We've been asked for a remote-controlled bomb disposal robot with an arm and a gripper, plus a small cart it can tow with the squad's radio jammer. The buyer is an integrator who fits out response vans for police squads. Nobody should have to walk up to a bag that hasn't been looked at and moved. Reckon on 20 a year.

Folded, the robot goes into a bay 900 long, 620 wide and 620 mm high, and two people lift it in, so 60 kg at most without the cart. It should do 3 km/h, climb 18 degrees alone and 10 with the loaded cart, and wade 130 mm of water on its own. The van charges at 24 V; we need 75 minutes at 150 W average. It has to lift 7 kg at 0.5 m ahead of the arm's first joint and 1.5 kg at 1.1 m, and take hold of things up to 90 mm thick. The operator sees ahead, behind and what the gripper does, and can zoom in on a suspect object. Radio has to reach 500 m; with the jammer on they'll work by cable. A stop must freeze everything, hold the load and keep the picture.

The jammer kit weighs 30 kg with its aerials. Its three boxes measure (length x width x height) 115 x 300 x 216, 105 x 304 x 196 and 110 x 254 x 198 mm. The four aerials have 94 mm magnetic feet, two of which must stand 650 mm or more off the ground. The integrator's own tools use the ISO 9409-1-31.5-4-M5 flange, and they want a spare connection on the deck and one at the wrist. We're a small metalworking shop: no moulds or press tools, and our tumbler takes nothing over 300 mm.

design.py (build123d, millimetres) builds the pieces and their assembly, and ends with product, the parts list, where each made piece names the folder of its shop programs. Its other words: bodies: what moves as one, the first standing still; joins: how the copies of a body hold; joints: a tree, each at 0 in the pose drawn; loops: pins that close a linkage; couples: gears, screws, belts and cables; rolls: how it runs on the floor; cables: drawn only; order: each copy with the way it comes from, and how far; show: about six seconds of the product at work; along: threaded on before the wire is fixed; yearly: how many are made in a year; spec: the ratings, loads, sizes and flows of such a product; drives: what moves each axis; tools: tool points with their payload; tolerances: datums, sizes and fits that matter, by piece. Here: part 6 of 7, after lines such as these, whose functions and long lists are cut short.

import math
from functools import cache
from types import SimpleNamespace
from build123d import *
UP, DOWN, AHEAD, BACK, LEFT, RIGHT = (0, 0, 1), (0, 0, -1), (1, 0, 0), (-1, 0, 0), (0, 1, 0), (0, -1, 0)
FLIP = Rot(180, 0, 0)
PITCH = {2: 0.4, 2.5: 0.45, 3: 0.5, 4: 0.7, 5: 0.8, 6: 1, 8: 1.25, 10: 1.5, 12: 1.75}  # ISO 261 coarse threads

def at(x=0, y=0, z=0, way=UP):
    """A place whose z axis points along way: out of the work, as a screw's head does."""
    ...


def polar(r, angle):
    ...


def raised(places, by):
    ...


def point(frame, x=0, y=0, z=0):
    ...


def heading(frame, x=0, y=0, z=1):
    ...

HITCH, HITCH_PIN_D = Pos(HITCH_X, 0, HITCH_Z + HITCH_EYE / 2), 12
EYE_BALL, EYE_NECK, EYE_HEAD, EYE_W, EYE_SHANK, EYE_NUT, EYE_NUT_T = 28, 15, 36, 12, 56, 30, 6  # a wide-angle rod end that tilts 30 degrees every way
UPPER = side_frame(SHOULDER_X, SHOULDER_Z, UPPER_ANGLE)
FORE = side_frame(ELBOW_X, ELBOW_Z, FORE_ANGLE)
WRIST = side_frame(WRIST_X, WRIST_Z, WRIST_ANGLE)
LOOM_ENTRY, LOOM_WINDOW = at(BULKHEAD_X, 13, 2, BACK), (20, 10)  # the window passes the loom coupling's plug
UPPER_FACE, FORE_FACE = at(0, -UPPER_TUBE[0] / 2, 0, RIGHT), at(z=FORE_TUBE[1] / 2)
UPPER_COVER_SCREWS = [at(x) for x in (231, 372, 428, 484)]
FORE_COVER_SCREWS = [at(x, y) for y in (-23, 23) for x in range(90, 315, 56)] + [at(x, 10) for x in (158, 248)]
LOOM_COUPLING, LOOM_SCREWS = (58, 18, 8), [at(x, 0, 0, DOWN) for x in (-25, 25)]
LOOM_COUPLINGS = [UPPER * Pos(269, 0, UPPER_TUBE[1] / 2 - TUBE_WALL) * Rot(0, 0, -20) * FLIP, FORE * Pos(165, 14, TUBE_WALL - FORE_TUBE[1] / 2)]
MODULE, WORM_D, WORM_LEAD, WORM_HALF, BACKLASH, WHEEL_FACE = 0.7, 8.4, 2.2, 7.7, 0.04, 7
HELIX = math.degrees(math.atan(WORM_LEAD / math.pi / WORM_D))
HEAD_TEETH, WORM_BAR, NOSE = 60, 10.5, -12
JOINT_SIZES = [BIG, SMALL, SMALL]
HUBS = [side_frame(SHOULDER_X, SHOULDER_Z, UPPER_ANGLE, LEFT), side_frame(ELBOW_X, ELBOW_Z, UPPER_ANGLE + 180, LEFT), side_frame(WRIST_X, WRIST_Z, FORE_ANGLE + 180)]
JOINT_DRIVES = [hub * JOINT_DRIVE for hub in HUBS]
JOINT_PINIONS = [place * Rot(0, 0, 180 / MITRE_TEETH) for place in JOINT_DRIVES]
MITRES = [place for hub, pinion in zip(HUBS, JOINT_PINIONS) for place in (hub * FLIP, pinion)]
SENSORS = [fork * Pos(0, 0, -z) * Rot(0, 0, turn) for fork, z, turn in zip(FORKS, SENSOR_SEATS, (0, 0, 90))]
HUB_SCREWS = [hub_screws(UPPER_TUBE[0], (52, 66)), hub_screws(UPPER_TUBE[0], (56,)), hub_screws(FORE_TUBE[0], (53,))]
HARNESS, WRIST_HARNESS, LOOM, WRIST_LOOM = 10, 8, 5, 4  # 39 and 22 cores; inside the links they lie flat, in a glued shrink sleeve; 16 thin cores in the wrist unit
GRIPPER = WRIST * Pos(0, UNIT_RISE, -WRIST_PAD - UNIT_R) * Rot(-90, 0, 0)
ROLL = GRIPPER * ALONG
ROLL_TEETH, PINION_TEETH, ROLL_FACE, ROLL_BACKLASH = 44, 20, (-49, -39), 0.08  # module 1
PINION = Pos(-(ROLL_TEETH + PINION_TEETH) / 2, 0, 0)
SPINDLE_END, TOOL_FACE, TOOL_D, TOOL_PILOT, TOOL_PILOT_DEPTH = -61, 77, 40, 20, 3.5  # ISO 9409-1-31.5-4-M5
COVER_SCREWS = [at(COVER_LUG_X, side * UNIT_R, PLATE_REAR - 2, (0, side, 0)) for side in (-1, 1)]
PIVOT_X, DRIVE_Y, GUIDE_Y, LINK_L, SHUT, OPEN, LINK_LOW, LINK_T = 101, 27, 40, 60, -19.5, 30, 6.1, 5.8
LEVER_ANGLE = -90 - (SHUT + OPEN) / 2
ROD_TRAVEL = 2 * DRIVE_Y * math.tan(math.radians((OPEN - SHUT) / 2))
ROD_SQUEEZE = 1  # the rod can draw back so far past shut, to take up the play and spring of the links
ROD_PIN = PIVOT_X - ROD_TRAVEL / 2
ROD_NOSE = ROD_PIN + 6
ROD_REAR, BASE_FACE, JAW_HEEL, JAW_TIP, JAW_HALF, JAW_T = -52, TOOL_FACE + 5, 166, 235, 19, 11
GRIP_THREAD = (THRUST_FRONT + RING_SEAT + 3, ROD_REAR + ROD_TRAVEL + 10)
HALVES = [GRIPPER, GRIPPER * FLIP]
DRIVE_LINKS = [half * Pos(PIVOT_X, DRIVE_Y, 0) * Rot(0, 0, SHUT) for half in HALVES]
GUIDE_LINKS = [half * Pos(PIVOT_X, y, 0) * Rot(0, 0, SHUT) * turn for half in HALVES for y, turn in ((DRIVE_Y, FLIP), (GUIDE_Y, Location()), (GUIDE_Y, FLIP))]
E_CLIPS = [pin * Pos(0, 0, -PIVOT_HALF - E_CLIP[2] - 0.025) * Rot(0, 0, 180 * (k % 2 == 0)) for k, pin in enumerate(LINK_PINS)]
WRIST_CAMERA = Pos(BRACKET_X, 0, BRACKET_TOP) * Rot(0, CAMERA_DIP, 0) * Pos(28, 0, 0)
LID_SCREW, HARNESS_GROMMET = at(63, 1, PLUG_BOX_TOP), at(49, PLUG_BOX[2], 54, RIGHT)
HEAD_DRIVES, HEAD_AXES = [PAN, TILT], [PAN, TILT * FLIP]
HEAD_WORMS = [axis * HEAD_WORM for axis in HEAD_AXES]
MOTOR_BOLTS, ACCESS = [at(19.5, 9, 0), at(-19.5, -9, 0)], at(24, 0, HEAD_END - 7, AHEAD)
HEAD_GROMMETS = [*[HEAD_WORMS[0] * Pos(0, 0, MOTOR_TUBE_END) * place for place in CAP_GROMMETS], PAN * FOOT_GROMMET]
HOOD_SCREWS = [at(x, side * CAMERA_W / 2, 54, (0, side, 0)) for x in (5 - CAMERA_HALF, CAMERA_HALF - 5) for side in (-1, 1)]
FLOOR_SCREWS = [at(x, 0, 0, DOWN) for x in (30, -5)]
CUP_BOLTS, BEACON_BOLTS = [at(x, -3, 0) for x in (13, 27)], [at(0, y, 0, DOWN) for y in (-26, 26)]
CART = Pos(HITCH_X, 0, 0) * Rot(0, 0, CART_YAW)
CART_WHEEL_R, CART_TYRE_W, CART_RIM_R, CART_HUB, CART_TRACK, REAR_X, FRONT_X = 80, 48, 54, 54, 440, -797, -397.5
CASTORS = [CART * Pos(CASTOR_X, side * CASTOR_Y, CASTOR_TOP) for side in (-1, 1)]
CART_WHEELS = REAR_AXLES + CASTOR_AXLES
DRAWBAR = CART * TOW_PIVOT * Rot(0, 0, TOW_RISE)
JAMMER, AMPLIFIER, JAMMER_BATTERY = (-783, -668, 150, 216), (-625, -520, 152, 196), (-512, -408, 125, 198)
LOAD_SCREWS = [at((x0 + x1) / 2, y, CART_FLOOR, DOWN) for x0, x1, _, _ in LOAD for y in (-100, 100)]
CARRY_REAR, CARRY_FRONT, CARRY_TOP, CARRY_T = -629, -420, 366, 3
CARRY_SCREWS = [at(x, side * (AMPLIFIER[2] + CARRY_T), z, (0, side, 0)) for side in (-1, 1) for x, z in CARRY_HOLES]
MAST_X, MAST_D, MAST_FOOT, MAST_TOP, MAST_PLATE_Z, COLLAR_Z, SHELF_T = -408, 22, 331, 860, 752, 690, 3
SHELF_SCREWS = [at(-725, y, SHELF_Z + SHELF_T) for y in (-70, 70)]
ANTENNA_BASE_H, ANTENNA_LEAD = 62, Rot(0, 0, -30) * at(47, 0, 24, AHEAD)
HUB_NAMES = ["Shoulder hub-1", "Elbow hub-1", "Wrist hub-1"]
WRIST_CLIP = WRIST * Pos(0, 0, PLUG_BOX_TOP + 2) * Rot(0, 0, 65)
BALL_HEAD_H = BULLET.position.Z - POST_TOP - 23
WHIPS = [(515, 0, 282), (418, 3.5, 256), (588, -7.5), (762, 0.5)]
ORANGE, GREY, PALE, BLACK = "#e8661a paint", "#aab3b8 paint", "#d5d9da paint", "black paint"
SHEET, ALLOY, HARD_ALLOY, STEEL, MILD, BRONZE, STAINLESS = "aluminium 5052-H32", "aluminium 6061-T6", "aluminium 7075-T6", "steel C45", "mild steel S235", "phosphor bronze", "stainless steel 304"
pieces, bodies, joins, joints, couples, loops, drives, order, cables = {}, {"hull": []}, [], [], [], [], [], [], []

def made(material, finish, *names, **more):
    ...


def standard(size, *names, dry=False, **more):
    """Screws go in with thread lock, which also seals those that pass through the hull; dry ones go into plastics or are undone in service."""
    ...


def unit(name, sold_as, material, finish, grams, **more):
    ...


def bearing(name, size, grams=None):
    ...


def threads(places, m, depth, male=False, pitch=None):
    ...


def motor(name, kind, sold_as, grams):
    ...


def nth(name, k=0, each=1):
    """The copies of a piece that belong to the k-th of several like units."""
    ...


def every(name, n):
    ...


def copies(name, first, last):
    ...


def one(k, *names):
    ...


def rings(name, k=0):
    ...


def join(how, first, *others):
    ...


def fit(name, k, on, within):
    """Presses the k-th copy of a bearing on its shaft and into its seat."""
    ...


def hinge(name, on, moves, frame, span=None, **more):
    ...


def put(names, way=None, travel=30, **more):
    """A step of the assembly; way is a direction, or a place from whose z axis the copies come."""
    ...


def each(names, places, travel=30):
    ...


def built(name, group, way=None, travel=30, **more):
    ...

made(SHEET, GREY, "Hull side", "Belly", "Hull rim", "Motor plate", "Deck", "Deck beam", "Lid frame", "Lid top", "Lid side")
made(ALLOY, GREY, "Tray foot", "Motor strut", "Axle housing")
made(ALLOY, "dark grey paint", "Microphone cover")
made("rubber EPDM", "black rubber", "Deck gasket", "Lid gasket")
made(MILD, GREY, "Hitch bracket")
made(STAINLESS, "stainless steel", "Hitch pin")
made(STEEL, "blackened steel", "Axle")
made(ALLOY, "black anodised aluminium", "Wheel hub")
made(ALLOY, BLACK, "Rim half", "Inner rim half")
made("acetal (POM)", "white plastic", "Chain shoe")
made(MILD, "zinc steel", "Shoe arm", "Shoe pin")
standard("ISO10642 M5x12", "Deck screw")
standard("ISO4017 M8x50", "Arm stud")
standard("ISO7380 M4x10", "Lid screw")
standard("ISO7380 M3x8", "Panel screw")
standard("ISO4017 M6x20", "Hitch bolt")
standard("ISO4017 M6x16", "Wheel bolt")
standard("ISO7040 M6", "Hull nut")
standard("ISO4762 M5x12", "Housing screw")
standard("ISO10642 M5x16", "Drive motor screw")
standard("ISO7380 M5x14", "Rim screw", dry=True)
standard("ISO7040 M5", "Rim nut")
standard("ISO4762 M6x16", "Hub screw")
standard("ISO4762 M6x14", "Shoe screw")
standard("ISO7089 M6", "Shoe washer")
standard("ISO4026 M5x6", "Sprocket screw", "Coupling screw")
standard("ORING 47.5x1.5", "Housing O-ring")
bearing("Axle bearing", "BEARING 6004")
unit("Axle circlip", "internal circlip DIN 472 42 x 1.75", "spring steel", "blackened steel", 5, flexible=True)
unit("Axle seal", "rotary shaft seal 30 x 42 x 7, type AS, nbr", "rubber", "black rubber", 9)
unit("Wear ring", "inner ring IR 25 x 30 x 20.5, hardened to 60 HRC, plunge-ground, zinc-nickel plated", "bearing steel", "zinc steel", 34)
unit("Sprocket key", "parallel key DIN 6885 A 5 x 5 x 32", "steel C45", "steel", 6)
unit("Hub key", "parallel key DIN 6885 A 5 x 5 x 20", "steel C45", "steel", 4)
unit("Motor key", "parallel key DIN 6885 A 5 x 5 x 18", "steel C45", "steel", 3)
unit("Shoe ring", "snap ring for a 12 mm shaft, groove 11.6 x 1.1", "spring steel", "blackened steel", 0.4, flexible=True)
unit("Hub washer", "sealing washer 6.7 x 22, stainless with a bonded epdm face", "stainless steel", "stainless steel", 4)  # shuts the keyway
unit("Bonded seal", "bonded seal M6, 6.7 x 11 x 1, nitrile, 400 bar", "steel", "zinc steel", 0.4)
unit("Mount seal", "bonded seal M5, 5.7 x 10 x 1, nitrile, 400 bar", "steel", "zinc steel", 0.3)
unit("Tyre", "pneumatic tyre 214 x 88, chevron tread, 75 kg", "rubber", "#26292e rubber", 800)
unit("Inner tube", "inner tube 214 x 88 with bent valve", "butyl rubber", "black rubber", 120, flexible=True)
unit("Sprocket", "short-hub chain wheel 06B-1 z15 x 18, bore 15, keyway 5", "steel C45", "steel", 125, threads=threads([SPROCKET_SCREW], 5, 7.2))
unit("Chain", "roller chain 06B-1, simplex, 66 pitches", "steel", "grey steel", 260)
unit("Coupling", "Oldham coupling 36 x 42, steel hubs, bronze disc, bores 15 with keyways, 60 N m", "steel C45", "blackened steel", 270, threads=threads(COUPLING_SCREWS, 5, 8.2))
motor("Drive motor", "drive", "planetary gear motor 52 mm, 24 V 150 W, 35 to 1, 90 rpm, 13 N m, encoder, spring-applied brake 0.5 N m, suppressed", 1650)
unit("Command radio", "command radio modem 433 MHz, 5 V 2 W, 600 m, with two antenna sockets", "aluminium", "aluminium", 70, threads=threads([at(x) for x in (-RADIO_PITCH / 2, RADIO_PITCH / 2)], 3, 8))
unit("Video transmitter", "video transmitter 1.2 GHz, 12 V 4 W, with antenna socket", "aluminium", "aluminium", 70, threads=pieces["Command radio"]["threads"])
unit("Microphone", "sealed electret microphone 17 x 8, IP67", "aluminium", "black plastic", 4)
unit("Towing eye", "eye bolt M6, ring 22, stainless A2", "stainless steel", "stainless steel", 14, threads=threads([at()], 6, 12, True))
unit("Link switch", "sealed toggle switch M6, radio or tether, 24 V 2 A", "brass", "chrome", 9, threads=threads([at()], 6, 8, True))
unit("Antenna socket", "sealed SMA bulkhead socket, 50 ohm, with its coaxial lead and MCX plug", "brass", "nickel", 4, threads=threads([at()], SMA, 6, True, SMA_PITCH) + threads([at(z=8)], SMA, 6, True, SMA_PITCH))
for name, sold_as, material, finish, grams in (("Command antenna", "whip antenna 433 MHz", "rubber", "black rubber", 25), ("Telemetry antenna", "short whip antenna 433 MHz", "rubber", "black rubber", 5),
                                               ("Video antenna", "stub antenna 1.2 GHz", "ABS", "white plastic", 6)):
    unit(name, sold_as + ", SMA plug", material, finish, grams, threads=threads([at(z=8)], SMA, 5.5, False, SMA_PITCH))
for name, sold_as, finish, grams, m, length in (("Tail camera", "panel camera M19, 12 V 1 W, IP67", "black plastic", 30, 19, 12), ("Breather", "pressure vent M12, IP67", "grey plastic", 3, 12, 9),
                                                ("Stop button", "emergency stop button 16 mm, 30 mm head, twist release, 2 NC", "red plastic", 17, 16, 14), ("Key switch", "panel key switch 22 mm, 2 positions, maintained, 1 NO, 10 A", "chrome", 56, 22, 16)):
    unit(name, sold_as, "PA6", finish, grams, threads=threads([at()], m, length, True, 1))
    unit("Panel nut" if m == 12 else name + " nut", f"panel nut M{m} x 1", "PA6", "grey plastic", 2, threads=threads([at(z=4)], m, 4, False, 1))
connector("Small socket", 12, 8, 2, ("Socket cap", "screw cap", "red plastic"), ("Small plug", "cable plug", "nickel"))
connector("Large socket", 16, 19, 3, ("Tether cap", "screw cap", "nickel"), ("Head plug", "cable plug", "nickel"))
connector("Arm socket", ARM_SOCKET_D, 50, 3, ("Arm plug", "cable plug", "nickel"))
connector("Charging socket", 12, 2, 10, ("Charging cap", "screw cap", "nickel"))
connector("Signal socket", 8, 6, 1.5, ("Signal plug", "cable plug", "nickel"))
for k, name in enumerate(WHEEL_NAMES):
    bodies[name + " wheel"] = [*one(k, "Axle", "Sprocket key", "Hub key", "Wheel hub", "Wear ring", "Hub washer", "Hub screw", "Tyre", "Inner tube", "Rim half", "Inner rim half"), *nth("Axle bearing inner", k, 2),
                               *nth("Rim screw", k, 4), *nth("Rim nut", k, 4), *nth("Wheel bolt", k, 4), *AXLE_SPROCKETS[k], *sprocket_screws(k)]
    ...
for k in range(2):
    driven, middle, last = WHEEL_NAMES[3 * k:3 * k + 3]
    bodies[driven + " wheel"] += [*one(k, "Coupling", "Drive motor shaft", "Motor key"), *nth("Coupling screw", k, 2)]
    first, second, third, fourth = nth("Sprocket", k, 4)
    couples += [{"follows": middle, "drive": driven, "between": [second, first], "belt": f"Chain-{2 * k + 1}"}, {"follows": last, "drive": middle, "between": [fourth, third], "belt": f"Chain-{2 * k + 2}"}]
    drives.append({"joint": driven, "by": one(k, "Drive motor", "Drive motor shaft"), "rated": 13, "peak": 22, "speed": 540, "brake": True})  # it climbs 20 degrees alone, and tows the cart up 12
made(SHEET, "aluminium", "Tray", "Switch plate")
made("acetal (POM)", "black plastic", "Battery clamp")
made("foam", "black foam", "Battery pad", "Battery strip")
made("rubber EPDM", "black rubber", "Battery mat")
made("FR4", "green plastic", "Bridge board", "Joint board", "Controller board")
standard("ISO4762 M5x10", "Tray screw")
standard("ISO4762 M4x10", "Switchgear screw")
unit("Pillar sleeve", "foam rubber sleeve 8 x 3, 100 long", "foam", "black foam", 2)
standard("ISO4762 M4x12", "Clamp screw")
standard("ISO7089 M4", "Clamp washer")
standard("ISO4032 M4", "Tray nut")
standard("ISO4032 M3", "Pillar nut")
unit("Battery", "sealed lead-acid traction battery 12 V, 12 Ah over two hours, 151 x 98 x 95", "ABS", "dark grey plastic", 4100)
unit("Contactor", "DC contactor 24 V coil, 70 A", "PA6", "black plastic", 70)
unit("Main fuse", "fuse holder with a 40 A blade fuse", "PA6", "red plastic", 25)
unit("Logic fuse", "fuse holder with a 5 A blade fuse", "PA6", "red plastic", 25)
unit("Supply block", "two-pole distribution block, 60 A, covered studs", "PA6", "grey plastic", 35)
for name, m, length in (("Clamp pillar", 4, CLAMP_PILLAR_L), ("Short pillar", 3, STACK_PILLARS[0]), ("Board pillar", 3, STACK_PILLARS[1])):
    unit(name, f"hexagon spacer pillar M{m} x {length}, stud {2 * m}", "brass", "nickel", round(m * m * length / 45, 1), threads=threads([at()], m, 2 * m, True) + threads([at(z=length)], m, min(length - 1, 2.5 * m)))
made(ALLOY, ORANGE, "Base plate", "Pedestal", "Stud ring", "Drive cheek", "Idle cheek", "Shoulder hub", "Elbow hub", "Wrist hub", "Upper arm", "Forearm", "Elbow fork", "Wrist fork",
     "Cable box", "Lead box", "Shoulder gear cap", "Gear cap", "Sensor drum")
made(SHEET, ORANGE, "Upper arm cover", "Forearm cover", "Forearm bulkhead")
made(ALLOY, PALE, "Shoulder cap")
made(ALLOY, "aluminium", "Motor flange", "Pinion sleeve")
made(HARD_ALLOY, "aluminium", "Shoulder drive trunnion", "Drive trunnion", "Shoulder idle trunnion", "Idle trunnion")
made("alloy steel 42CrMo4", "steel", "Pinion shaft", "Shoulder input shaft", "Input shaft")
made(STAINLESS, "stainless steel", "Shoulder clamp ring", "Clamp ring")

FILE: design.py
for size, *names in (("ISO2338 6x12", "Base dowel"), ("ISO2338 5x20", "Shoulder dowel"), ("ISO2338 4x20", "Joint dowel"), ("ISO2338 6x16", "Cheek dowel"), ("DIN315 M8", "Wing nut"), ("ISO4762 M6x40", "Cheek bolt"), ("ISO4762 M3x10", "Shoulder cap screw"),
                     ("ISO7380 M5x10", "Link screw"), ("ISO4026 M3x3", "Worm set screw"), ("ISO4762 M4x12", "Flange screw"), ("ISO4762 M3x8", "Joint motor screw"), ("ISO4762 M2.5x6", "Sensor screw"), ("ISO4762 M3x16", "Trunnion screw"),
                     ("ISO7380 M3x8", "Generator screw"), ("ISO4762 M6x30 12.9", "Shoulder flexspline screw"), ("ISO4762 M5x30 12.9", "Flexspline screw"), ("ISO4762 M6x16 12.9", "Shoulder short screw"), ("ISO4762 M5x16 12.9", "Short screw"),
                     ("ISO10642 M2.5x16", "Cable box screw"), ("ISO10642 M2.5x6", "Loom screw"), ("ISO10642 M2.5x5", "Link cover screw"), ("ISO4762 M4x20", "Shoulder spline screw"), ("ISO4762 M3x14", "Spline screw"),
                     ("ISO10642 M4x25", "Shoulder gear cap screw"), ("ISO10642 M3x20", "Gear cap screw"), ("MAGNET 6x2.5", "Sensor magnet"), ("ISO4762 M2.5x20", "Drum screw")):
    standard(size, *names)
standard("ISO7380 M4x5", "Grease plug", dry=True)
bearing("Worm nose bearing", "BEARING 685")
bearing("Worm rear bearing", "BEARING 688")
bearing("Input bearing", "BEARING 686")
bearing("Pinion bearing", "BEARING 686")
bearing("Shoulder bearing", "sealed ball bearing 6810-2RS, 50 x 65 x 7, 6.1 kN", 52)
bearing("Drive bearing", "sealed ball bearing 6808-2RS, 40 x 52 x 7, 4.2 kN", 33)
bearing("Idle bearing", "sealed ball bearing 6807-2RS, 35 x 47 x 7, 3.8 kN", 29)
unit("Worm ring", "snap ring for an 8 mm shaft, groove 7.6 x 1.1", "spring steel", "blackened steel", 0.3, flexible=True)
for name, d in (("Cable bush", HARNESS), ("Wrist cable bush", WRIST_HARNESS)):
    unit(name, f"split square grommet 12 x 12 x 6 for a cable of {d} mm, epdm", "rubber", "black rubber", 0.5)
unit("Bulkhead grommet", "split push-in grommet 20 x 10 for a cable of 5 mm, 2 mm panel, epdm, IP65", "rubber", "black rubber", 1.4)
unit("Cap sleeve", "rubber tube 5 x 3.6, 7 long", "rubber", "black rubber", 0.1)
unit("Loom coupling", "keyed rectangular plug and socket, 34 contacts, 3 A, on a tapped foot", "aluminium", "black plastic", 12, threads=threads(LOOM_SCREWS, 2.5, 4.5))
unit("Motor plug", "keyed crimp plug with friction lock, 10 contacts, 3 A", "PA6", "white plastic", 0.4)
unit("Mitre gear", "case-hardened mitre bevel gear, module 1, 20 teeth, bore 6, 2.1 N m, greased", "case-hardened steel 16MnCr5", "bright steel", 14)
unit("Gear shim", "shim washer 6 x 8 x 0.5", "steel", "steel", 0.08)  # chosen to set the backlash
unit("Input spacer", "spacer sleeve 6 x 8 x 18.5", "steel", "steel", 3)
unit("Wheel pin", "spring pin ISO 8752 2 x 12", "spring steel", "blackened steel", 0.2)
unit("Generator washer", "large washer ISO 7093 M3", "stainless steel", "stainless steel", 0.35)
unit("Angle sensor", "absolute magnetic encoder module, 14 bit, 5 V, with its lead and keyed plug", "PA6", "black plastic", 4)
motor("Shoulder joint motor", "joint", "planetary gear motor 32 mm, 24 V 60 W, 23 to 1, 350 rpm, 1.45 N m, encoder, spring-applied brake 0.1 N m, suppressed", 480)
motor("Joint motor", "joint", "planetary gear motor 32 mm, 24 V 60 W, 18 to 1, 445 rpm, 1.15 N m, encoder, spring-applied brake 0.1 N m, suppressed", 480)
for prefix, sold_as, grams in (("Shoulder ", "strain wave reducer size 25, 160 to 1, high-torque D-bore cup set, 140 N m average, 229 N m peak", (210, 70, 150)),
                               ("", "strain wave reducer size 20, 120 to 1, high-torque D-bore cup set, 64 N m average, 113 N m peak", (100, 38, 90))):
    for name, mass in zip(("circular spline", "flexspline", "wave generator"), grams):
        unit((prefix + name).capitalize(), sold_as, "alloy steel", "bright steel", mass)


def sized(k, name, n=1):
    """The copies at pitch joint k of a piece that comes in a shoulder size and a smaller one."""
    return nth(name, k - 1, n) if k else every("Shoulder " + name.lower(), n)


COVER_NAMES = every("Link cover screw", len(UPPER_COVER_SCREWS + FORE_COVER_SCREWS))
UPPER_COVER_NAMES, FORE_COVER_NAMES = COVER_NAMES[:len(UPPER_COVER_SCREWS)], COVER_NAMES[len(UPPER_COVER_SCREWS):]
BUSH_NAMES = [*every("Cable bush", 3), "Wrist cable bush-1"]
wiring = lambda k: [*nth("Cable box", k, 2), *nth("Cable box screw", k, 4), *BUSH_NAMES[2 * k:2 * k + 2], f"Loom coupling-{k + 1}", *nth("Loom screw", k, 2)]
bodies.update({"upper arm": ["Upper arm-1", "Lead box-2", "Upper arm cover-1", *UPPER_COVER_NAMES, *wiring(0)],
               "forearm": ["Forearm-1", "Forearm bulkhead-1", "Bulkhead grommet-1", "Elbow fork-1", "Forearm cover-1", *FORE_COVER_NAMES, *wiring(1), "Sensor drum-1", *every("Drum screw", 3), "Grease plug-2", "Angle sensor-2", *nth("Sensor screw", 1, 2)], "wrist": ["Wrist fork-1"]})
hinge("shoulder", "hull", "upper arm", UPPER, [-155, 45])
hinge("elbow", "upper arm", "forearm", FORE, [-31, 156])  # folds to 21 degrees between the links, and stows under 550
hinge("wrist pitch", "forearm", "wrist", WRIST, [-65, 115])
join("press", "Base plate-1", *every("Base dowel", 2))  # all dowels are m6 in reamed holes, and drawn at the nominal size
join("press", "Pedestal-1", *every("Cheek dowel", 4))
join("glue", "Upper arm-1", "Lead box-2")
join("weld", "Forearm-1", "Elbow fork-1", "Forearm bulkhead-1")
join("press", "Forearm bulkhead-1", "Bulkhead grommet-1")
join("glue", "Shoulder cap-1", "Lead box-1", "Cap sleeve-1")
for box, bush in zip(every("Cable box", 4), BUSH_NAMES):
    join("glue", box, bush)
LINK_SCREWS = [every("Link screw", 16)[a:b] for a, b in ((0, 8), (8, 12), (12, 16))]
hub_steps, joint_steps = [], []
for k, (name, hub_body, fork_body, drive_side, idle_side, rated, peak, speed) in enumerate((("shoulder", "upper arm", "hull", "Drive cheek-1", "Idle cheek-1", 140, 176, 10),
                                                                                         ("elbow", "upper arm", "forearm", "Elbow fork-1", "Elbow fork-1", 64, 100, 15),
                                                                                         ("wrist pitch", "forearm", "wrist", "Wrist fork-1", "Wrist fork-1", 30, 60, 20))):
    frame, s, drive_place, hub_name = HUBS[k], JOINT_SIZES[k], JOINT_DRIVES[k], HUB_NAMES[k]
    (wheel, pinion), (wheel_shim, pinion_shim), (wheel_pin, pinion_pin) = (nth(n, k, 2) for n in ("Mitre gear", "Gear shim", "Wheel pin"))
    pinion_shaft, sleeve, motor_pin = *one(k, "Pinion shaft", "Pinion sleeve"), f"Wheel pin-{len(MITRES) + k + 1}"
    cup_screws = sized(k, "Flexspline screw", 6) + sized(k, "Short screw", 2)
    (spindle,), (drive_pin,), (idle_pin,), (cup,), (spline,), (generator,), (ring,), (cap,) = (sized(k, n) for n in ("Input shaft", "Drive trunnion", "Idle trunnion", "Flexspline", "Circular spline", "Wave generator", "Clamp ring", "Gear cap"))
    motor_parts = sized(k, "Joint motor") + sized(k, "Joint motor shaft")
    main, main_k = ("Drive bearing", k - 1) if k else ("Shoulder bearing", 0)
    dowels = nth("Joint dowel", k - 1, 2) if k else every("Shoulder dowel", 2)
    bodies[hub_body] += [hub_name, drive_pin, idle_pin, cup, ring, *dowels, *LINK_SCREWS[k], *cup_screws, *nth("Trunnion screw", k, 4), *nth("Flange screw", k, 2), *nth("Joint motor screw", k, 4),
                         *nth("Input bearing outer", k, 2), rings(main, main_k)[0], motor_parts[0], *one(k, "Idle bearing inner", "Sensor magnet", "Motor flange", "Motor plug", "Pinion sleeve", "Pinion bearing outer")]
    bodies[fork_body] += [spline, cap, *sized(k, "Spline screw", 8), *sized(k, "Gear cap screw", 4), rings(main, main_k)[1], f"Idle bearing outer-{k + 1}"]
    bodies[name + " input"] = [spindle, generator, wheel, wheel_shim, wheel_pin, *one(k, "Input spacer", "Generator washer", "Generator screw"), *nth("Input bearing inner", k, 2)]
    bodies[name + " pinion"] = [pinion_shaft, pinion, pinion_shim, pinion_pin, motor_pin, motor_parts[1], f"Pinion bearing inner-{k + 1}"]
    hinge(name + " input", hub_body, name + " input", frame)
    hinge(name + " pinion", hub_body, name + " pinion", drive_place)
    couples.append({"follows": name + " input", "drive": name, "ratio": (s.ratio + 1) * (-1 if k == 1 else 1), "between": [generator, spline if k else cup], "unit": True})
    couples.append({"follows": name + " pinion", "drive": name + " input", "ratio": 1, "between": [pinion, wheel]})
    drives.append({"joint": name, "by": motor_parts, "rated": rated, "peak": peak, "speed": speed, "brake": True})  # the motor's brake holds 370 N m at the shoulder, and 215 at elbow and wrist
    fit(main, main_k, drive_pin, drive_side)
    fit("Idle bearing", k, idle_pin, idle_side)
    fit("Input bearing", 2 * k, spindle, drive_pin)
    fit("Input bearing", 2 * k + 1, spindle, idle_pin)
    fit("Pinion bearing", k, pinion_shaft, sleeve)
    join("press", wheel_pin, spindle, wheel)
    join("press", pinion_pin, pinion_shaft, pinion)
    join("press", motor_pin, pinion_shaft, motor_parts[1])
    join("press", hub_name, *dowels)
    join("glue", idle_pin, f"Sensor magnet-{k + 1}")
    far, toward_hub, across = heading(frame, *DOWN), heading(drive_place, *DOWN), heading(JOINT_PINIONS[k], *AHEAD)
    # The pinion's bearing is pressed on both rings while the tails of shaft and sleeve stand on a stepped anvil, so that no force goes through the motor
    pinion_group = [put(pinion_shaft), put(sleeve, toward_hub, 75), put(rings("Pinion bearing", k), toward_hub), put(pinion_shim, toward_hub), put(pinion, toward_hub), put(pinion_pin, across, 20)]
    motor_group = [put(motor_parts), put(f"Motor flange-{k + 1}", toward_hub), put(nth("Joint motor screw", k, 4), toward_hub), *built(name + " pinion", pinion_group, toward_hub), put(motor_pin, across, 20)]
    hub_steps.append([put(hub_name), *built(name + " motor", motor_group, drive_place, 75), put(nth("Flange screw", k, 2), drive_place, 150), put(f"Motor plug-{k + 1}", drive_place, 10)])
    wheel_group = [put(spindle), put(wheel, far, 40), put(wheel_pin, heading(frame, *AHEAD), 20), put(wheel_shim, far), put(f"Input spacer-{k + 1}", frame, 80)]
    idle_group = [put(idle_pin), put(rings("Idle bearing", k), frame), put(rings("Input bearing", 2 * k + 1), frame), put(f"Sensor magnet-{k + 1}", far)]
    drive_group = [put(drive_pin), put(rings(main, main_k), far), put(rings("Input bearing", 2 * k), far)]
    joint_steps.append([*built(name + " drive trunnion", drive_group, frame, 70), put(dowels, frame, 60), put(cup, frame, 60), put(ring, frame, 60), put(cup_screws, frame, 70),
                        *built(name + " wheel", wheel_group, far, 135), *built(name + " idle trunnion", idle_group, far, 70), put(nth("Trunnion screw", k, 4), far, 70),
                        put(spline, frame), put(sized(k, "Spline screw", 8), frame), put(generator, frame), put(f"Generator washer-{k + 1}", frame), put(f"Generator screw-{k + 1}", frame),
                        put(cap, frame), put(sized(k, "Gear cap screw", 4), frame), *([put(f"Grease plug-{k + 1}", frame)] if k < 2 else [])])


def into_tube(k):
    return [*built(HUB_NAMES[k][:-2].lower(), hub_steps[k], heading(HUBS[k], *BACK), 185), *each(LINK_SCREWS[k], [HUBS[k] * p for p in HUB_SCREWS[k]], 20)]


def with_sensor(k, cover):
    return [put(cover), put(f"Angle sensor-{k + 1}", SENSORS[k]), put(nth("Sensor screw", k, 2), SENSORS[k])]


def loom_coupling(k, frame):
    return [put(f"Loom coupling-{k + 1}", heading(frame, *AHEAD), 310), put(nth("Loom screw", k, 2), LOOM_COUPLINGS[k] * FLIP)]


def closed(k, cover, screws, face):
    """What shuts link k once its harness is laid and plugged in."""
    return [put(BUSH_NAMES[2 * k:2 * k + 2], RIGHT), put(nth("Cable box", k, 2), RIGHT), put(nth("Cable box screw", k, 4), RIGHT), put(cover, face), put(screws, face)]


upper_arm = [put("Upper arm-1"), *loom_coupling(0, UPPER), *into_tube(0), *into_tube(1), put("Lead box-2", RIGHT)]
forearm = [put("Forearm-1"), put("Forearm bulkhead-1", heading(FORE, *BACK), 135), put("Elbow fork-1", heading(FORE, *BACK), 60), *loom_coupling(1, FORE), *into_tube(2)]
arm = [put("Pedestal-1"), put("Base plate-1", DOWN), put(every("Base dowel", 2), DOWN), put(every("Cheek dowel", 4), UP), put(["Drive cheek-1", "Idle cheek-1"], UP), put(every("Cheek bolt", 8), DOWN, 50),
       *built("upper arm", upper_arm, heading(UPPER, *AHEAD), 130), *joint_steps[0],
       *built("shoulder cap", [*with_sensor(0, "Shoulder cap-1"), put("Cap sleeve-1", RIGHT), put("Lead box-1", RIGHT)], RIGHT, 60), put(every("Shoulder cap screw", 4), RIGHT, 60),
       *built("forearm", forearm, heading(FORE, 0, 1, 0), 90), *joint_steps[1], *built("sensor drum", with_sensor(1, "Sensor drum-1"), RIGHT, 70), put(every("Drum screw", 3), RIGHT, 90),
       put("Wrist fork-1", heading(WRIST, *AHEAD), 100), *joint_steps[2], *closed(0, "Upper arm cover-1", UPPER_COVER_NAMES, UPPER * UPPER_FACE)]

# Wrist unit and gripper
made(ALLOY, ORANGE, "Wrist body", "Wrist collar", "Gear case", "Wrist cover", "Plug box")
made(SHEET, ORANGE, "Wrist cover end", "Camera bracket", "Plug box lid")
made(ALLOY, "aluminium", "Bearing sleeve", "Roll motor plate", "Grip motor cup")
made(HARD_ALLOY, "aluminium", "Thrust housing", threads=threads([at(z=ROLL_FACE[0])], 20, 16, False, 1))
made(HARD_ALLOY, "#9aa3ab anodised aluminium", "Jaw", "Gripper base")
made(STAINLESS, "stainless steel", "Roll spindle", threads=threads([at(z=SPINDLE_END, way=DOWN)], 20, 10, True, 1))
made("alloy steel 42CrMo4", "nickel", "Drive link", "Guide link")
made("rubber EPDM", "black rubber", "Jaw pad")
made("foam", "black foam", "Wrist gasket", "Plug box gasket")  # closed-cell EPDM
made(STEEL, "steel", "Roll gear", "Roll pinion")
made("alloy steel 42CrMo4", "steel", "Grip screw", threads=threads([at(z=GRIP_THREAD[1])], 6, GRIP_THREAD[1] - GRIP_THREAD[0], True))
made(BRONZE, "bronze", "Push rod", threads=threads([at(z=ROD_REAR, way=DOWN)], 6, ROD_TRAVEL + ROD_SQUEEZE + 11.5) + threads([at(z=ROD_NOSE)], 3, 4))
for size, *names in (("ISO4762 M5x20", "Body screw"), ("ISO4762 M2.5x12", "Collar screw"), ("ISO10642 M3x16", "Case screw"), ("ISO10642 M3x10", "Roll motor screw"), ("ISO4762 M3x12", "Plate screw"), ("ISO4026 M3x4", "Set screw"),
                     ("ISO7380 M3x6", "Plug box lid screw"), ("ISO4026 M4x6", "Lock screw"), ("ISO4762 M2.5x25", "Cup screw"), ("ISO4762 M2x8", "Grip motor screw"), ("DIN6799 4", "Pivot clip"), ("ISO2338 5x12", "Tool dowel"),
                     ("ISO7380 M5x12", "Tool screw"), ("ISO7380 M3x8", "Cover screw"), ("ISO7380 M4x10", "Wrist clip screw"), ("ISO7380 M4x6", "Shoulder clip screw")):
    standard(size, *names)
standard("ORING 8x1.5", "Rod O-ring")
bearing("Roll bearing", "BEARING 6804")
bearing("Thrust bearing", "BEARING 6000")
motor("Roll motor", "roll", "planetary gear motor 26 mm, 24 V 15 W, 231 to 1, 18 rpm, 3.5 N m, encoder, brake, suppressed", 230)
motor("Grip motor", "small", "planetary gear motor 22 mm, 24 V 15 W, 76 to 1, 140 rpm, 0.7 N m, encoder, suppressed", 130)
unit("Roll seal", "rotary shaft seal 25 x 35 x 7, type A, nbr", "rubber", "black rubber", 6)
unit("Pivot pin", "hardened hinge pin 5 x 24, headed, with a groove for an E-clip", "stainless steel 420", "stainless steel", 4.5)
unit("Rod pin", "hardened dowel pin 4 m6 x 24, stainless, ISO 8734", "stainless steel 420", "stainless steel", 2.4)
unit("Thrust ring", "snap ring for a 10 mm shaft, groove 9.6 x 1.1", "spring steel", "blackened steel", 0.35, flexible=True)
unit("Wrist camera", "colour camera with lens tube and lamp, 12 V 2 W, IP67", "aluminium", "#2c302c paint", 110, threads=threads([at(way=DOWN)], 5, 10))
unit("Camera wing screw", "wing screw DIN 316 M5 x 10", "stainless steel", "stainless steel", 6, threads=threads([at()], 5, 10, True))
unit("Harness grommet", "push-in rubber grommet 12 x 8, 2 mm panel", "rubber", "black rubber", 0.4)
unit("Lead sleeve", "slit rubber bush 8 x 6.2, 10 long", "rubber", "black rubber", 0.2)
unit("Loom sleeve", "rubber tube 8 x 7, 31 long", "rubber", "black rubber", 0.4)
unit("Wrist coupling", "keyed miniature circular plug and socket, latching, 6.4 x 22, 16 contacts, 3 A", "PA6", "black plastic", 1.5)
unit("Angled plug", "keyed right-angle crimp plug with latch and strain relief, 10 contacts, 3 A", "PA6", "white plastic", 0.5)
unit("Cover washer", "sealing washer 3.2 x 7, stainless with a bonded epdm face", "stainless steel", "stainless steel", 0.1)
for name in ("Grip motor tie", "Roll motor tie"):
    unit(name, "cable tie 2.5 x 120", "PA6", "white plastic", 0.3, flexible=True)
unit("Harness clip", "nylon P-clip for 10 mm with rounded edges, 6 mm hole", "PA6", "white plastic", 0.7)
unit("Swivel bush", "spacer sleeve 4.2 x 6 x 2.5", "stainless steel", "stainless steel", 0.2)
unit("Shoulder clip", "cable clamp for 10 mm, one M4 screw", "stainless steel", "stainless steel", 4)
unit("Roll key", "parallel key DIN 6885 A 5 x 5 x 12", "steel C45", "steel", 2)
bodies["wrist"] += [*one(0, "Wrist body", "Bearing sleeve", "Wrist collar", "Roll seal", "Gear case", "Roll motor plate", "Roll motor", "Wrist cover", "Wrist cover end", "Camera bracket", "Wrist camera", "Camera wing screw",
                         "Plug box", "Harness grommet", "Lead sleeve", "Loom sleeve", "Plug box lid", "Plug box lid screw", "Swivel bush", "Wrist clip screw",
                         "Wrist gasket", "Plug box gasket", "Wrist coupling", "Angled plug", "Roll motor tie"), "Angle sensor-3", "Home sensor-3", *nth("Sensor screw", 2, 2), *every("Body screw", 3),
                    *[copy for name in ("Collar screw", "Case screw", "Plate screw") for copy in every(name, 4)],
                    *every("Roll bearing outer", 2), *every("Roll motor screw", 2), *every("Cover washer", 3), *every("Cover screw", 7), *copies("Small socket", 4, 5), "Socket cap-2", "Small plug-3", "Pillar nut-13", "Clamp washer-5", "Cover bearing outer-3"]
bodies["roll pinion"] = [*one(0, "Roll pinion", "Roll motor shaft", "Set screw"), "Cover bearing inner-3"]
bodies["gripper"] = [*one(0, "Roll spindle", "Roll key", "Roll gear", "Thrust housing", "Lock screw", "Thrust bearing outer", "Grip motor cup", "Grip motor", "Gripper base", "Tool dowel", "Grip motor tie"), "Home magnet-3", "Angled plug-2",
                     *every("Roll bearing inner", 2), *every("Cup screw", 3), *every("Grip motor screw", 2), *every("Tool screw", 4), *every("Pivot pin", 8)[::2], *every("Pivot clip", 8)[::2]]
bodies["grip screw"] = [*one(0, "Grip screw", "Grip motor shaft", "Thrust bearing inner", "Thrust ring"), "Set screw-2"]
bodies["push rod"] = ["Push rod-1", "Rod O-ring-1", "Rod pin-1", "Set screw-3"]
bodies["harness clip"] = ["Harness clip-1"]
hinge("clip swivel", "wrist", "harness clip", WRIST_CLIP, slack=True)
hinge("wrist roll", "wrist", "gripper", ROLL, [-180, 180])
hinge("roll pinion", "wrist", "roll pinion", ROLL * PINION)
joints.append({"name": "grip", "type": "slide", "on": "gripper", "moves": "push rod", "at": point(ROLL), "axis": heading(ROLL), "range": [0, round(ROD_TRAVEL, 1)]})
hinge("grip screw", "gripper", "grip screw", ROLL)
couples += [{"follows": "roll pinion", "drive": "wrist roll", "ratio": -ROLL_TEETH / PINION_TEETH, "between": ["Roll pinion-1", "Roll gear-1"]},
            {"follows": "grip screw", "drive": "grip", "ratio": -360 / PITCH[6], "between": ["Grip screw-1", "Push rod-1"]}]
drives += [{"joint": "wrist roll", "by": one(0, "Roll motor", "Roll motor shaft"), "rated": 7, "peak": 11, "speed": 45, "brake": True},
           {"joint": "grip", "by": one(0, "Grip motor", "Grip motor shaft"), "rated": 1000, "peak": 1200, "speed": 2.3}]  # the grip needs no brake: its M6 screw locks itself
for k, side in enumerate(("left", "right")):
    drive_link, jaw = f"{side} drive link", f"{side} jaw"
    bodies.update({drive_link: one(k, "Drive link"), jaw: [*one(k, "Jaw", "Jaw pad"), *nth("Pivot pin", k, 4)[1::2], *nth("Pivot clip", k, 4)[1::2]]})
    hinge(drive_link, "gripper", drive_link, DRIVE_LINKS[k])
    hinge(jaw, drive_link, jaw, DRIVE_LINKS[k] * Pos(LINK_L, 0, 0))
    loops.append({"between": [drive_link, "push rod"], "type": "slot", "at": point(HALVES[k], ROD_PIN, 0, 9), "axis": heading(HALVES[k]), "along": heading(DRIVE_LINKS[k], *polar(1, LEVER_ANGLE), 0)})
    for copy, place in zip(nth("Guide link", k, 3), GUIDE_LINKS[3 * k:]):
        guide_link = copy.lower().replace("-", " ")
        bodies[guide_link] = [copy]
        hinge(guide_link, "gripper", guide_link, place)
        loops.append({"between": [guide_link, jaw], "at": point(place, LINK_L), "axis": heading(place)})
    join("glue", *one(k, "Jaw", "Jaw pad"))
    fit("Roll bearing", k, "Roll spindle-1", "Wrist body-1")
fit("Thrust bearing", 0, "Grip screw-1", "Thrust housing-1")
fit("Cover bearing", 2, "Roll pinion-1", "Gear case-1")  # the nose centres the motor plate before its screws are tightened
join("press", "Wrist collar-1", "Roll seal-1")
join("press", "Plug box-1", "Harness grommet-1")
join("press", "Lead sleeve-1", "Plug box-1", "Wrist coupling-1")
join("glue", "Plug box-1", "Plug box gasket-1")  # its underside is self-adhesive
join("tie", "Grip motor-1", "Grip motor tie-1")
join("tie", "Roll motor-1", "Roll motor tie-1")
join("glue", "Roll motor plate-1", "Loom sleeve-1", "Home sensor-3")
join("glue", "Thrust housing-1", "Home magnet-3")
join("press", "Roll spindle-1", "Tool dowel-1")
join("weld", "Wrist cover-1", "Wrist cover end-1")
rearward, above, below = heading(ROLL, *DOWN), heading(GRIPPER), heading(GRIPPER, *DOWN)
roll_drive = [put(one(0, "Roll motor", "Roll motor shaft")), put("Roll motor plate-1", ROLL), put("Home sensor-3", ROLL, 20), put(every("Roll motor screw", 2), ROLL), put("Roll pinion-1", ROLL), put("Set screw-1", above, 40)]
grip_drive = [put(one(0, "Grip motor", "Grip motor shaft")), put("Grip motor cup-1", ROLL), put(every("Grip motor screw", 2), ROLL, 40)]
wrist_camera = [put("Camera bracket-1"), put("Wrist camera-1", GRIPPER * WRIST_CAMERA), put("Camera wing screw-1", GRIPPER * WRIST_CAMERA * FLIP)]
wrist_unit = [*with_sensor(2, "Wrist body-1"), put(rings("Roll bearing", 0), rearward, 20), put("Bearing sleeve-1", ROLL, 100), put(rings("Roll bearing", 1), ROLL, 20),
              put("Wrist collar-1", ROLL), put("Roll seal-1", ROLL), put(every("Collar screw", 4), ROLL), put("Roll spindle-1", ROLL, 150), put("Roll key-1", above),
              put("Gear case-1", rearward, 40), put(every("Case screw", 4), rearward, 40), put(rings("Cover bearing", 2), rearward, 40), put("Roll gear-1", rearward, 40), put("Thrust housing-1", rearward, 40), put("Lock screw-1", RIGHT), put("Home magnet-3", above, 10),
              *built("grip screw", [put("Grip screw-1"), put(rings("Thrust bearing"), ROLL, 70), put("Thrust ring-1", ROLL, 60)], rearward, 80),
              *built("grip drive", grip_drive, rearward), put(every("Cup screw", 3), rearward, 100), put("Set screw-2", above, 40),
              *built("roll drive", roll_drive, rearward, 130), put(every("Plate screw", 4), rearward, 120),
              put("Loom sleeve-1", rearward, 40), put(every("Angled plug", 2), rearward, 10), put("Grip motor tie-1", in_place="tied"), put("Roll motor tie-1", in_place="tied"),  # the wrist's loom is threaded from here, its small plug first
              put("Wrist gasket-1", rearward, 130), *built("wrist cover", [put("Wrist cover-1"), put("Wrist cover end-1", rearward), put("Cover washer-3", RIGHT), put("Cover screw-3", RIGHT), put("Pillar nut-13", path=[heading(ROLL, 0, -10, 0), heading(ROLL, 0, 0, 110)])], rearward, 130),
              *[step for name in ("Cover washer", "Cover screw") for step in each(every(name, 2), [ROLL * p for p in COVER_SCREWS], 15)],
              *built("push rod", [put("Push rod-1"), put("Rod O-ring-1", ROLL, 70)], ROLL, 150), put("Tool dowel-1", ROLL), put("Gripper base-1", ROLL), put(every("Tool screw", 4), ROLL, 60), put("Rod pin-1", above), put("Set screw-3", ROLL, 40),
              *each(every("Drive link", 2) + every("Guide link", 6), DRIVE_LINKS + GUIDE_LINKS),
              *[step for k, half in enumerate(HALVES) for step in built(f"jaw {k + 1}", [put(f"Jaw-{k + 1}"), put(f"Jaw pad-{k + 1}", heading(half, *RIGHT), 10)], ROLL)],
              put(every("Pivot pin", 8), above), *each(every("Pivot clip", 8), [clip * at(way=BACK) for clip in E_CLIPS], 8),
              *built("wrist camera", wrist_camera, above), put(copies("Cover screw", 4, 5), above)]
wrist_steps = [*built("wrist unit", wrist_unit, LEFT, 60), put(every("Body screw", 3), LEFT, 60),
               put("Plug box-1", RIGHT, 50), put(copies("Cover screw", 6, 7), RIGHT, 50), put("Harness grommet-1", WRIST * HARNESS_GROMMET, 6), put(copies("Small socket", 4, 5), ROLL),
               *built("wrist coupling", [put("Wrist coupling-1"), put("Lead sleeve-1", LEFT)], RIGHT, 50), put("Plug box gasket-1", RIGHT), put("Plug box lid-1", RIGHT),
               put(["Plug box lid screw-1", "Swivel bush-1"], RIGHT), put("Harness clip-1", RIGHT), put("Clamp washer-5", RIGHT),
               put("Wrist clip screw-1", RIGHT), put(["Socket cap-2", "Small plug-3"], ROLL), put("Shoulder clip-1", UP), put("Shoulder clip screw-1", UP),
               put("Bulkhead grommet-1", FORE * LOOM_ENTRY, 8), *closed(1, "Forearm cover-1", FORE_COVER_NAMES, FORE)]

# Pan and tilt head, second camera, beacon
made(ALLOY, ORANGE, "Pan foot", "Pan case", "Tilt case", "Tilt cover", "Head motor flange", "Motor tube", "Motor tube cap", "Column", "Socket boss", "Column foot", "Camera post", "Beacon stalk", "Beacon cup")
made(SHEET, ORANGE, "Tube plate", "Cradle")
made(ALLOY, GREY, "Head mount", "Beacon mount", "Camera case", "Camera back")
made(ALLOY, PALE, "Camera bezel")
made(SHEET, GREY, "Hood")
made("alloy steel 42CrMo4", "steel", "Head worm")
made(BRONZE, "bronze", "Head wheel")
made(STAINLESS, "stainless steel", "Head shaft")
made("acrylic", "clear", "Window")
for size, *names in (("ISO4762 M5x16", "Mount screw"), ("ISO4762 M5x20", "Post screw"), ("MAGNET 3x2", "Home magnet"), ("ISO7380 M5x35", "Mount bolt"), ("ISO10642 M4x12", "Pan screw"), ("ISO10642 M4x10", "Tilt screw"), ("ISO4762 M2x6", "Head motor screw"),
                     ("ISO4762 M4x16", "Tube screw"), ("ISO7380 M3x10", "Hood screw"), ("ISO7380 M4x8", "Lamp screw"),
                     ("ISO7380 M4x20", "Stalk screw"), ("ISO4762 M4x10", "Beacon cup screw")):
    standard(size, *names)
standard("ISO7380 M4x12", "Beacon screw", dry=True)
standard("ISO7380 M5x16", "Cradle screw", dry=True)
bearing("Head bearing", "BEARING 6901")
bearing("Cover bearing", "BEARING 6800")
motor("Head motor", "head", "planetary gear motor 22 mm with a 16 mm motor, 24 V 5 W, 19 to 1, 300 rpm, 0.1 N m, encoder, suppressed", 80)
unit("Home sensor", "potted Hall sensor 3.9 x 14, 5 V, with its lead and keyed plug", "brass", "nickel", 1)
unit("Cable tie", "cable tie 3.6 x 100", "PA6", "white plastic", 0.4, flexible=True)
unit("Head shaft nut", "slotted ring nut M10 x 0.75, 12.8 x 5, thread lock", "steel", "blackened steel", 2, threads=threads([at(z=5)], 10, 5, False, 0.75))
unit("Head seal", "rotary shaft seal 15 x 21 x 3, two lips, nbr", "rubber", "black rubber", 1)
unit("Access plug", "push-in rubber plug for a 4 mm hole", "rubber", "black rubber", 0.1)
unit("Head grommet", "push-in rubber grommet 8 x 5, 3 mm panel", "rubber", "black rubber", 0.3)
unit("Beacon grommet", "push-in rubber grommet 6 x 4, 2.5 mm panel", "rubber", "black rubber", 0.15)
unit("Camera gland", "sealing gland M12 for a lead of 4 to 6 mm", "brass", "nickel", 14, threads=threads([at()], 12, 9, True, 1))
unit("Lamp terminal", "two-pole spring terminal block, 4 A, on an adhesive foot", "PA6", "grey plastic", 2)
unit("Zoom camera", "colour zoom camera block, 18 x, 12 V 4 W, zoom and focus by a 5 V serial line, on its foot", "ABS", "black plastic", 260, threads=threads(FLOOR_SCREWS, 5, 12))
unit("Cradle wing screw", "wing screw DIN 316 M5 x 16", "stainless steel", "stainless steel", 7, threads=threads([at()], 5, 16, True))
unit("Lamp", "LED spot lamp 12 V 3 W, IP67", "aluminium", "#3a434b paint", 95, threads=threads([at(way=DOWN)], 4, 8))
unit("Ball head", "miniature locking ball head, M5 studs", "aluminium", "aluminium", 12, threads=threads([at()], 5, 6, True) + threads([at(z=BALL_HEAD_H, way=DOWN)], 5, 5, True))
unit("Camera band", "band clamp 33 mm with a tapped foot", "stainless steel", "stainless steel", 35, threads=threads([at(z=-23, way=DOWN)], 5, 5.5))
unit("Driving camera", "colour bullet camera 33 mm, 12 V 1.5 W, IP67", "aluminium", ORANGE, 85)
unit("Beacon", "LED flashing beacon 24 V 3 W, 78 mm, IP65", "ABS", "black plastic", 110, threads=threads(raised(BEACON_BOLTS, -4), 4, 10))

unit("Beacon lens", pieces["Beacon"]["bought"], "PC", "#d5203a plastic", 18)
HEAD_COVER_NAMES = [copies("Cover screw", 8, 11), copies("Cover screw", 12, 15)]
turning = lambda k: one(k, "Head shaft", "Head wheel", "Head bearing inner", "Cover bearing inner", "Head shaft nut", "Home magnet")
bodies["head"] = [*turning(0), *every("Pan screw", 4), *one(0, "Column foot", "Column", "Socket boss", "Tilt case", "Tilt cover"), "Small socket-6", "Small plug-4", *HEAD_COVER_NAMES[1], *nth("Head motor screw", 1, 2), *nth("Tube screw", 1, 2),
                  *one(1, "Head bearing outer", "Cover bearing outer", "Head motor flange", "Head motor", "Tube plate", "Head seal", "Access plug", "Home sensor", "Worm nose bearing outer", "Worm rear bearing outer"), "Motor plug-5"]
bodies["camera"] = [*turning(1), *every("Tilt screw", 4), *every("Hood screw", 5), *every("Camera gland", 2), *copies("Panel nut", 3, 4), "Cover washer-4",
                    *one(0, "Cradle", "Camera case", "Camera bezel", "Window", "Camera back", "Lamp terminal", "Zoom camera", "Cradle wing screw", "Cradle screw", "Hood", "Lamp", "Lamp screw")]
hinge("pan", "hull", "head", HEAD_AXES[0], [-160, 160])
hinge("tilt", "head", "camera", HEAD_AXES[1], [-35, 45])
join("weld", "Motor tube-1", "Tube plate-1", "Motor tube cap-1")
join("weld", "Column-1", "Tube plate-2", "Column foot-1", "Socket boss-1")
join("press", "Motor tube cap-1", *every("Head grommet", 2))
join("press", "Pan foot-1", "Head grommet-3")
join("press", "Beacon cup-1", "Beacon grommet-1")
join("glue", "Camera bezel-1", "Window-1")
join("glue", "Camera case-1", "Lamp terminal-1")
join("clamp", "Camera band-1", "Driving camera-1")
join("tie", "Camera post-1", "Cable tie-1")
for name, plug in zip(("Shoulder joint motor-1", *every("Joint motor", 2), *every("Head motor", 2), "Roll motor-1", "Grip motor-1"), every("Motor plug", 5) + every("Angled plug", 2)):
    join("press", name, plug)


def worm_stage(name, on, frame, teeth, worm_name, k, case, motor_name, drives_joint, wheel_name):
    """The worm's body, hinge and bearings; k counts the copies of the bearings."""
    bodies[name] = [worm_name, motor_name.replace("-", " shaft-"), *one(k, "Worm nose bearing inner", "Worm rear bearing inner", "Worm ring", "Worm set screw")]
    hinge(name, on, name, frame)
    couples.append({"follows": name, "drive": drives_joint, "ratio": teeth, "between": [worm_name, wheel_name]})
    fit("Worm nose bearing", k, worm_name, case)  # its outer ring is only a push fit, H7, and can float
    fit("Worm rear bearing", k, worm_name, case)
    return built(name, [put(worm_name), put(rings("Worm nose bearing", k), heading(frame, *DOWN), 15), put(rings("Worm rear bearing", k), frame, 15), put(f"Worm ring-{k + 1}", frame, 10)], frame, 100)


gearboxes, closing = [], []
for k, (name, on, case, cover, speed) in enumerate((("pan", "hull", "Pan case-1", "Pan foot-1", 30), ("tilt", "head", "Tilt case-1", "Tilt cover-1", 20))):
    frame, worm_place = HEAD_DRIVES[k], HEAD_WORMS[k]
    inside, toward_worm = heading(frame, *DOWN), heading(worm_place, *DOWN)
    drives.append({"joint": name, "by": one(k, "Head motor", "Head motor shaft"), "rated": 2.5, "peak": 4, "speed": speed})  # no brake: the camera hangs below its axis, behind a slow worm and a gearhead
    fit("Head bearing", k, f"Head shaft-{k + 1}", case)
    fit("Cover bearing", k, f"Head shaft-{k + 1}", cover)
    join("press", case, *one(k, "Access plug", "Head seal"))
    join("glue", case, f"Home sensor-{k + 1}")
    join("glue", *one(k, "Head wheel", "Home magnet"))
    motor_group = [put(one(k, "Head motor", "Head motor shaft")), put(f"Head motor flange-{k + 1}", toward_worm), put(nth("Head motor screw", k, 2), toward_worm), put(f"Motor plug-{k + 4}", worm_place, 10)]
    gearboxes.append([put(case), put(rings("Head bearing", k), inside, 60), put(f"Head seal-{k + 1}", frame), *worm_stage(name + " worm", on, worm_place, HEAD_TEETH, f"Head worm-{k + 1}", k, case, f"Head motor-{k + 1}", name, f"Head wheel-{k + 1}"),
                      put(f"Home sensor-{k + 1}", worm_place, 50),
                      *built(name + " wheel", [put(f"Head wheel-{k + 1}"), put(f"Home magnet-{k + 1}", frame)], inside, 50, lead=math.pi * MODULE * HEAD_TEETH / math.tan(math.radians(HELIX)), at=point(frame)),
                      *built(name + " motor", motor_group, worm_place), put(f"Worm set screw-{k + 1}", heading(worm_place, *AHEAD)), put(f"Access plug-{k + 1}", worm_place * ACCESS, 10)])
    closing.append([put(rings("Cover bearing", k), inside), put(f"Head shaft nut-{k + 1}", inside), put(cover, inside), put(HEAD_COVER_NAMES[k], inside, 60)])
cradle = [put("Head shaft-2"), put("Cradle-1", LEFT), put(every("Tilt screw", 4), RIGHT, 70)]
column = [put("Column-1"), put("Tube plate-2", UP), put("Column foot-1", DOWN), put("Socket boss-1", BACK), put("Small socket-6", BACK), put("Head shaft-1", DOWN), put(every("Pan screw", 4), DOWN, 70)]
tilt_drive = [*gearboxes[1], *built("cradle", cradle, LEFT, 70), *closing[1]]
motor_tube = [put("Motor tube-1"), put("Tube plate-1", BACK), put("Motor tube cap-1", AHEAD)]
main_camera = [put("Camera case-1"), put("Zoom camera-1", AHEAD, 130), put("Lamp terminal-1", BACK), *built("bezel", [put("Camera bezel-1"), put("Window-1", BACK)], AHEAD),
               *built("camera back", [put("Camera back-1"), put(["Camera gland-1", "Camera gland-2"], BACK), put(["Panel nut-3", "Panel nut-4"], AHEAD)], BACK), put("Cover washer-4", RIGHT), put("Hood screw-5", RIGHT),
               *built("hood", [put("Hood-1"), put("Lamp-1", UP), put("Lamp screw-1", DOWN)], UP, 70), *each(every("Hood screw", 4), HOOD_SCREWS, 15)]
head = [*gearboxes[0], *built("motor tube", motor_tube, AHEAD, 90), put(nth("Tube screw", 0, 2), AHEAD, 20), *built("column", column, UP, 70), *closing[0],
        *built("tilt drive", tilt_drive, UP, 90), put(nth("Tube screw", 1, 2), DOWN, 16), *built("main camera", main_camera, LEFT, 70), put(["Cradle wing screw-1", "Cradle screw-1"], DOWN), put("Small plug-4", BACK),
        *each(every("Head grommet", 3), HEAD_GROMMETS, 6)]
beacon = [put("Beacon stalk-1"), put("Beacon cup-1", UP), put("Beacon grommet-1", AHEAD, 6), put(every("Beacon cup screw", 2), UP, 60), put(["Beacon-1", "Beacon lens-1"], UP, 50), put(every("Beacon screw", 2), DOWN)]
post = [put("Camera post-1"), put("Ball head-1", UP), put("Camera band-1", UP), put("Driving camera-1", AHEAD, 60), put("Cable tie-1", in_place="tied")]
deck_mounts = [put(["Head mount-1", "Beacon mount-1"], UP), put(every("Mount seal", 4), DOWN), put(every("Mount screw", 4), DOWN)]

# Cart
CART_GREY, MAST_GREY = "#b9bfc0 paint", "#a3b9bf paint"
made(MILD, CART_GREY, "Drawbar end", "Lead lug", "Drawbar", "Tow lug", "Base tube", "Cross tube", "Cart post", "Right rail", "Left rail", "Castor bracket", "Gusset", "Cart floor", "Stub axle")
made(MILD, MAST_GREY, "Plate sleeve", "Antenna plate", "Shelf", "Stay foot")
made(SHEET, MAST_GREY, "Carry frame", "Mast foot")
made(ALLOY, MAST_GREY, "Crossbar", "Mast", "Stay collar", "Stay")
made(ALLOY, "aluminium", "Mast tip")
for size, *names in (("ISO4017 M8x45", "Tow bolt"), ("ISO7040 M8", "Tow nut"), ("ISO4032 M8", "Castor nut"), ("ISO7089 M10", "Stub washer"), ("ISO7040 M10", "Stub nut"), ("ISO4035 M12", "Tow eye nut"), ("ISO4032 M12", "Castor axle nut"), ("ISO4017 M12x75", "Castor axle"),
                     ("ISO4017 M8x20", "Castor bolt"), ("ISO7380 M5x12", "Carry screw"), ("ISO4026 M5x5", "Sleeve screw"), ("ISO7380 M6x12", "Shelf screw")):
    standard(size, *names)
unit("Hitch washer", "large washer ISO 7093 M8", "stainless steel", "stainless steel", 6)
unit("Tow eye", "wide-angle rod end M12, male, bore 12, ball 30 wide, tilts 30 degrees, 19 kN", "stainless steel", "stainless steel", 65, threads=threads([at(z=EYE_SHANK)], 12, EYE_SHANK - EYE_HEAD / 2 - 4, True))
unit("Tow eye ball", pieces["Tow eye"]["bought"], "stainless steel", "stainless steel", 68)
unit("Cart tyre", "trolley wheel 160 x 48, block tread, bush 15, 75 kg", "rubber", "#26292e rubber", 480)
unit("Cart rim", pieces["Cart tyre"]["bought"], "aluminium", "#98a6ad paint", 330)
unit("Castor plate", "swivel fork for a 160 wheel, top plate 100 x 84, 100 kg", "steel", CART_GREY, 430)
unit("Castor fork", pieces["Castor plate"]["bought"], "steel", CART_GREY, 420)
unit("Castor sleeve", "axle sleeve 12 x 15 x 54.6", "steel", "zinc steel", 26)
unit("Jammer", "radio jammer unit, 4 bands, 12 V 100 W", "aluminium", "#22252b paint", 8600, threads=threads(LOAD_SCREWS[:2] + raised(SHELF_SCREWS, -SHELF_T), 6, 12))
unit("Jammer panel", pieces["Jammer"]["bought"], "aluminium", "#93a7b0 paint", 110)
unit("Jammer amplifier", "jammer power amplifier, 12 V 200 W", "aluminium", "#22252b paint", 7000, threads=threads(LOAD_SCREWS[2:4], 6, 12) + threads(raised([p for p in CARRY_SCREWS if p.position.X < AMPLIFIER[1]], -CARRY_T), 5, 10))
unit("Jammer battery", "the jammer's own cased accumulator, with a 40 A breaker and two outlets", "ABS", "#5fa3c7 plastic", 10500, threads=threads(LOAD_SCREWS[4:], 6, 12))
unit("Load screw", "wing screw DIN 316 M6 x 12", "steel", "zinc steel", 9, threads=threads([at()], 6, 12, True))
unit("Handle grip", "slit grip sleeve for a 12 x 3 bar, 155 long", "rubber", "black rubber", 42)
unit("Mast screw", "knurled thumb screw DIN 464 M6 x 16", "steel", "zinc steel", 30, threads=threads([at()], 6, 16, True))
unit("Stay screw", "knurled thumb screw DIN 464 M5 x 22", "steel", "zinc steel", 19, threads=threads([at()], 5, 22, True))
unit("Mast clip", "snap-on cable clip for a 22 mm tube", "PA6", "white plastic", 4)
for name, size, grams in (("Stay plug", "16 x 1.5 round", 0.5), ("Tube plug", "20 x 1.5 round", 0.8), ("Square plug", "25 x 2 square", 1.6)):
    unit(name, f"ribbed rubber insert for a {size} tube", "rubber", "#8d979c rubber", grams)
unit("Antenna base", "magnet mount for antennas, 94 mm, with a coaxial socket", "ferrite magnet", "#1f2329 paint", 480, threads=threads([at(z=ANTENNA_BASE_H)], 6, 10))
WHIP_NAMES = ["Long coil whip", "Short coil whip", "Short whip", "Long whip"]
for name, (length, *_) in zip(WHIP_NAMES, WHIPS):
    unit(name, f"whip antenna {length} mm, M6 stud", "glass fibre", "black plastic", length // 7, threads=threads([at()], 6, 8, True))
pieces["Stub axle"]["threads"] = threads([at(z=CART_HUB / 2 + 17)], 10, 12.7, True)
bodies["drawbar"] = [*one(0, "Drawbar", "Drawbar end", "Tow eye", "Tow eye nut", "Lead lug"), "Signal socket-2", "Signal plug-2", "Square plug-3"]
bodies["cart"] = [*one(0, "Base tube", "Right rail", "Left rail", "Cart floor", "Tow bolt", "Jammer", "Jammer amplifier", "Jammer battery", "Crossbar", "Mast foot", "Mast", "Mast tip", "Mast clip", "Plate sleeve", "Antenna plate",
                       "Stay collar", "Shelf", *WHIP_NAMES), "Tow nut-2", *every("Sleeve screw", 2), *every("Cross tube", 3), *every("Load screw", 6),
                  *[copy for name in ("Tow lug", "Castor bracket", "Gusset", "Stub axle", "Stub washer", "Stub nut", "Castor plate", "Jammer panel", "Carry frame", "Handle grip", "Mast screw", "Stay", "Stay foot", "Shelf screw", "Square plug") for copy in every(name, 2)],
                  *[copy for name, n in (("Cart post", 4), ("Stay screw", 4), ("Stay plug", 4), ("Tube plug", 4), ("Antenna base", 4), ("Castor bolt", 8), ("Castor nut", 8), ("Carry screw", len(CARRY_SCREWS))) for copy in every(name, n)]]
joints.append({"name": "hitch", "type": "ball", "on": "hull", "moves": "drawbar", "at": point(HITCH), "axis": list(UP), "range": {"tilt": [-24, 24], "lean": [-24, 24], "turn": [-25, 60]}})  # it tilts and leans on ramps and kerbs
hinge("drawbar pivot", "drawbar", "cart", DRAWBAR, slack=True)
CART_WHEEL_NAMES = ["cart right rear", "cart left rear", "cart right front", "cart left front"]
for k, side in enumerate(("right", "left")):
    bodies[side + " castor"] = one(k, "Castor fork", "Castor sleeve", "Castor axle", "Castor axle nut")
    hinge(side + " castor", "cart", side + " castor", CASTORS[k])
    join("weld", f"{side.title()} rail-1", "Base tube-1", "Cross tube-3", *nth("Cart post", k, 2))
    join("weld", f"Castor bracket-{k + 1}", "Cross tube-2", "Cross tube-3", f"Gusset-{k + 1}")
    join("weld", "Cross tube-1", f"Cart post-{2 * k + 1}", f"Stub axle-{k + 1}")
    join("weld", "Cross tube-2", f"Cart post-{2 * k + 2}", f"Tow lug-{k + 1}")
    join("weld", "Shelf-1", f"Stay foot-{k + 1}")
    join("glue", *one(k, "Carry frame", "Handle grip"))
    join("press", f"Stay-{k + 1}", *nth("Stay plug", k, 2))
    for tube, plug in zip((f"{side.title()} rail-1", "Base tube-1", "Cross tube-3"), (*nth("Tube plug", k, 2), f"Square plug-{k + 1}")):
        join("press", tube, plug)
for k, name in enumerate(CART_WHEEL_NAMES):
    bodies[name + " wheel"] = one(k, "Cart tyre", "Cart rim")
    hinge(name, ("cart", "cart", "right castor", "left castor")[k], name + " wheel", CART_WHEELS[k])
    join("magnet", "Antenna plate-1" if k < 2 else "Shelf-1", f"Antenna base-{k + 1}")
join("weld", "Base tube-1", "Cross tube-1", "Cross tube-2", "Cart floor-1")
join("weld", "Drawbar-1", "Drawbar end-1", "Lead lug-1")
join("press", "Drawbar-1", "Square plug-3")
join("weld", "Mast-1", "Mast foot-1")
join("weld", "Antenna plate-1", "Plate sleeve-1")
join("glue", "Mast-1", "Mast tip-1")
join("clamp", "Mast-1", "Mast clip-1")
forward, cart_left, cart_right = heading(CART, *AHEAD), heading(CART, *LEFT), heading(CART, *RIGHT)
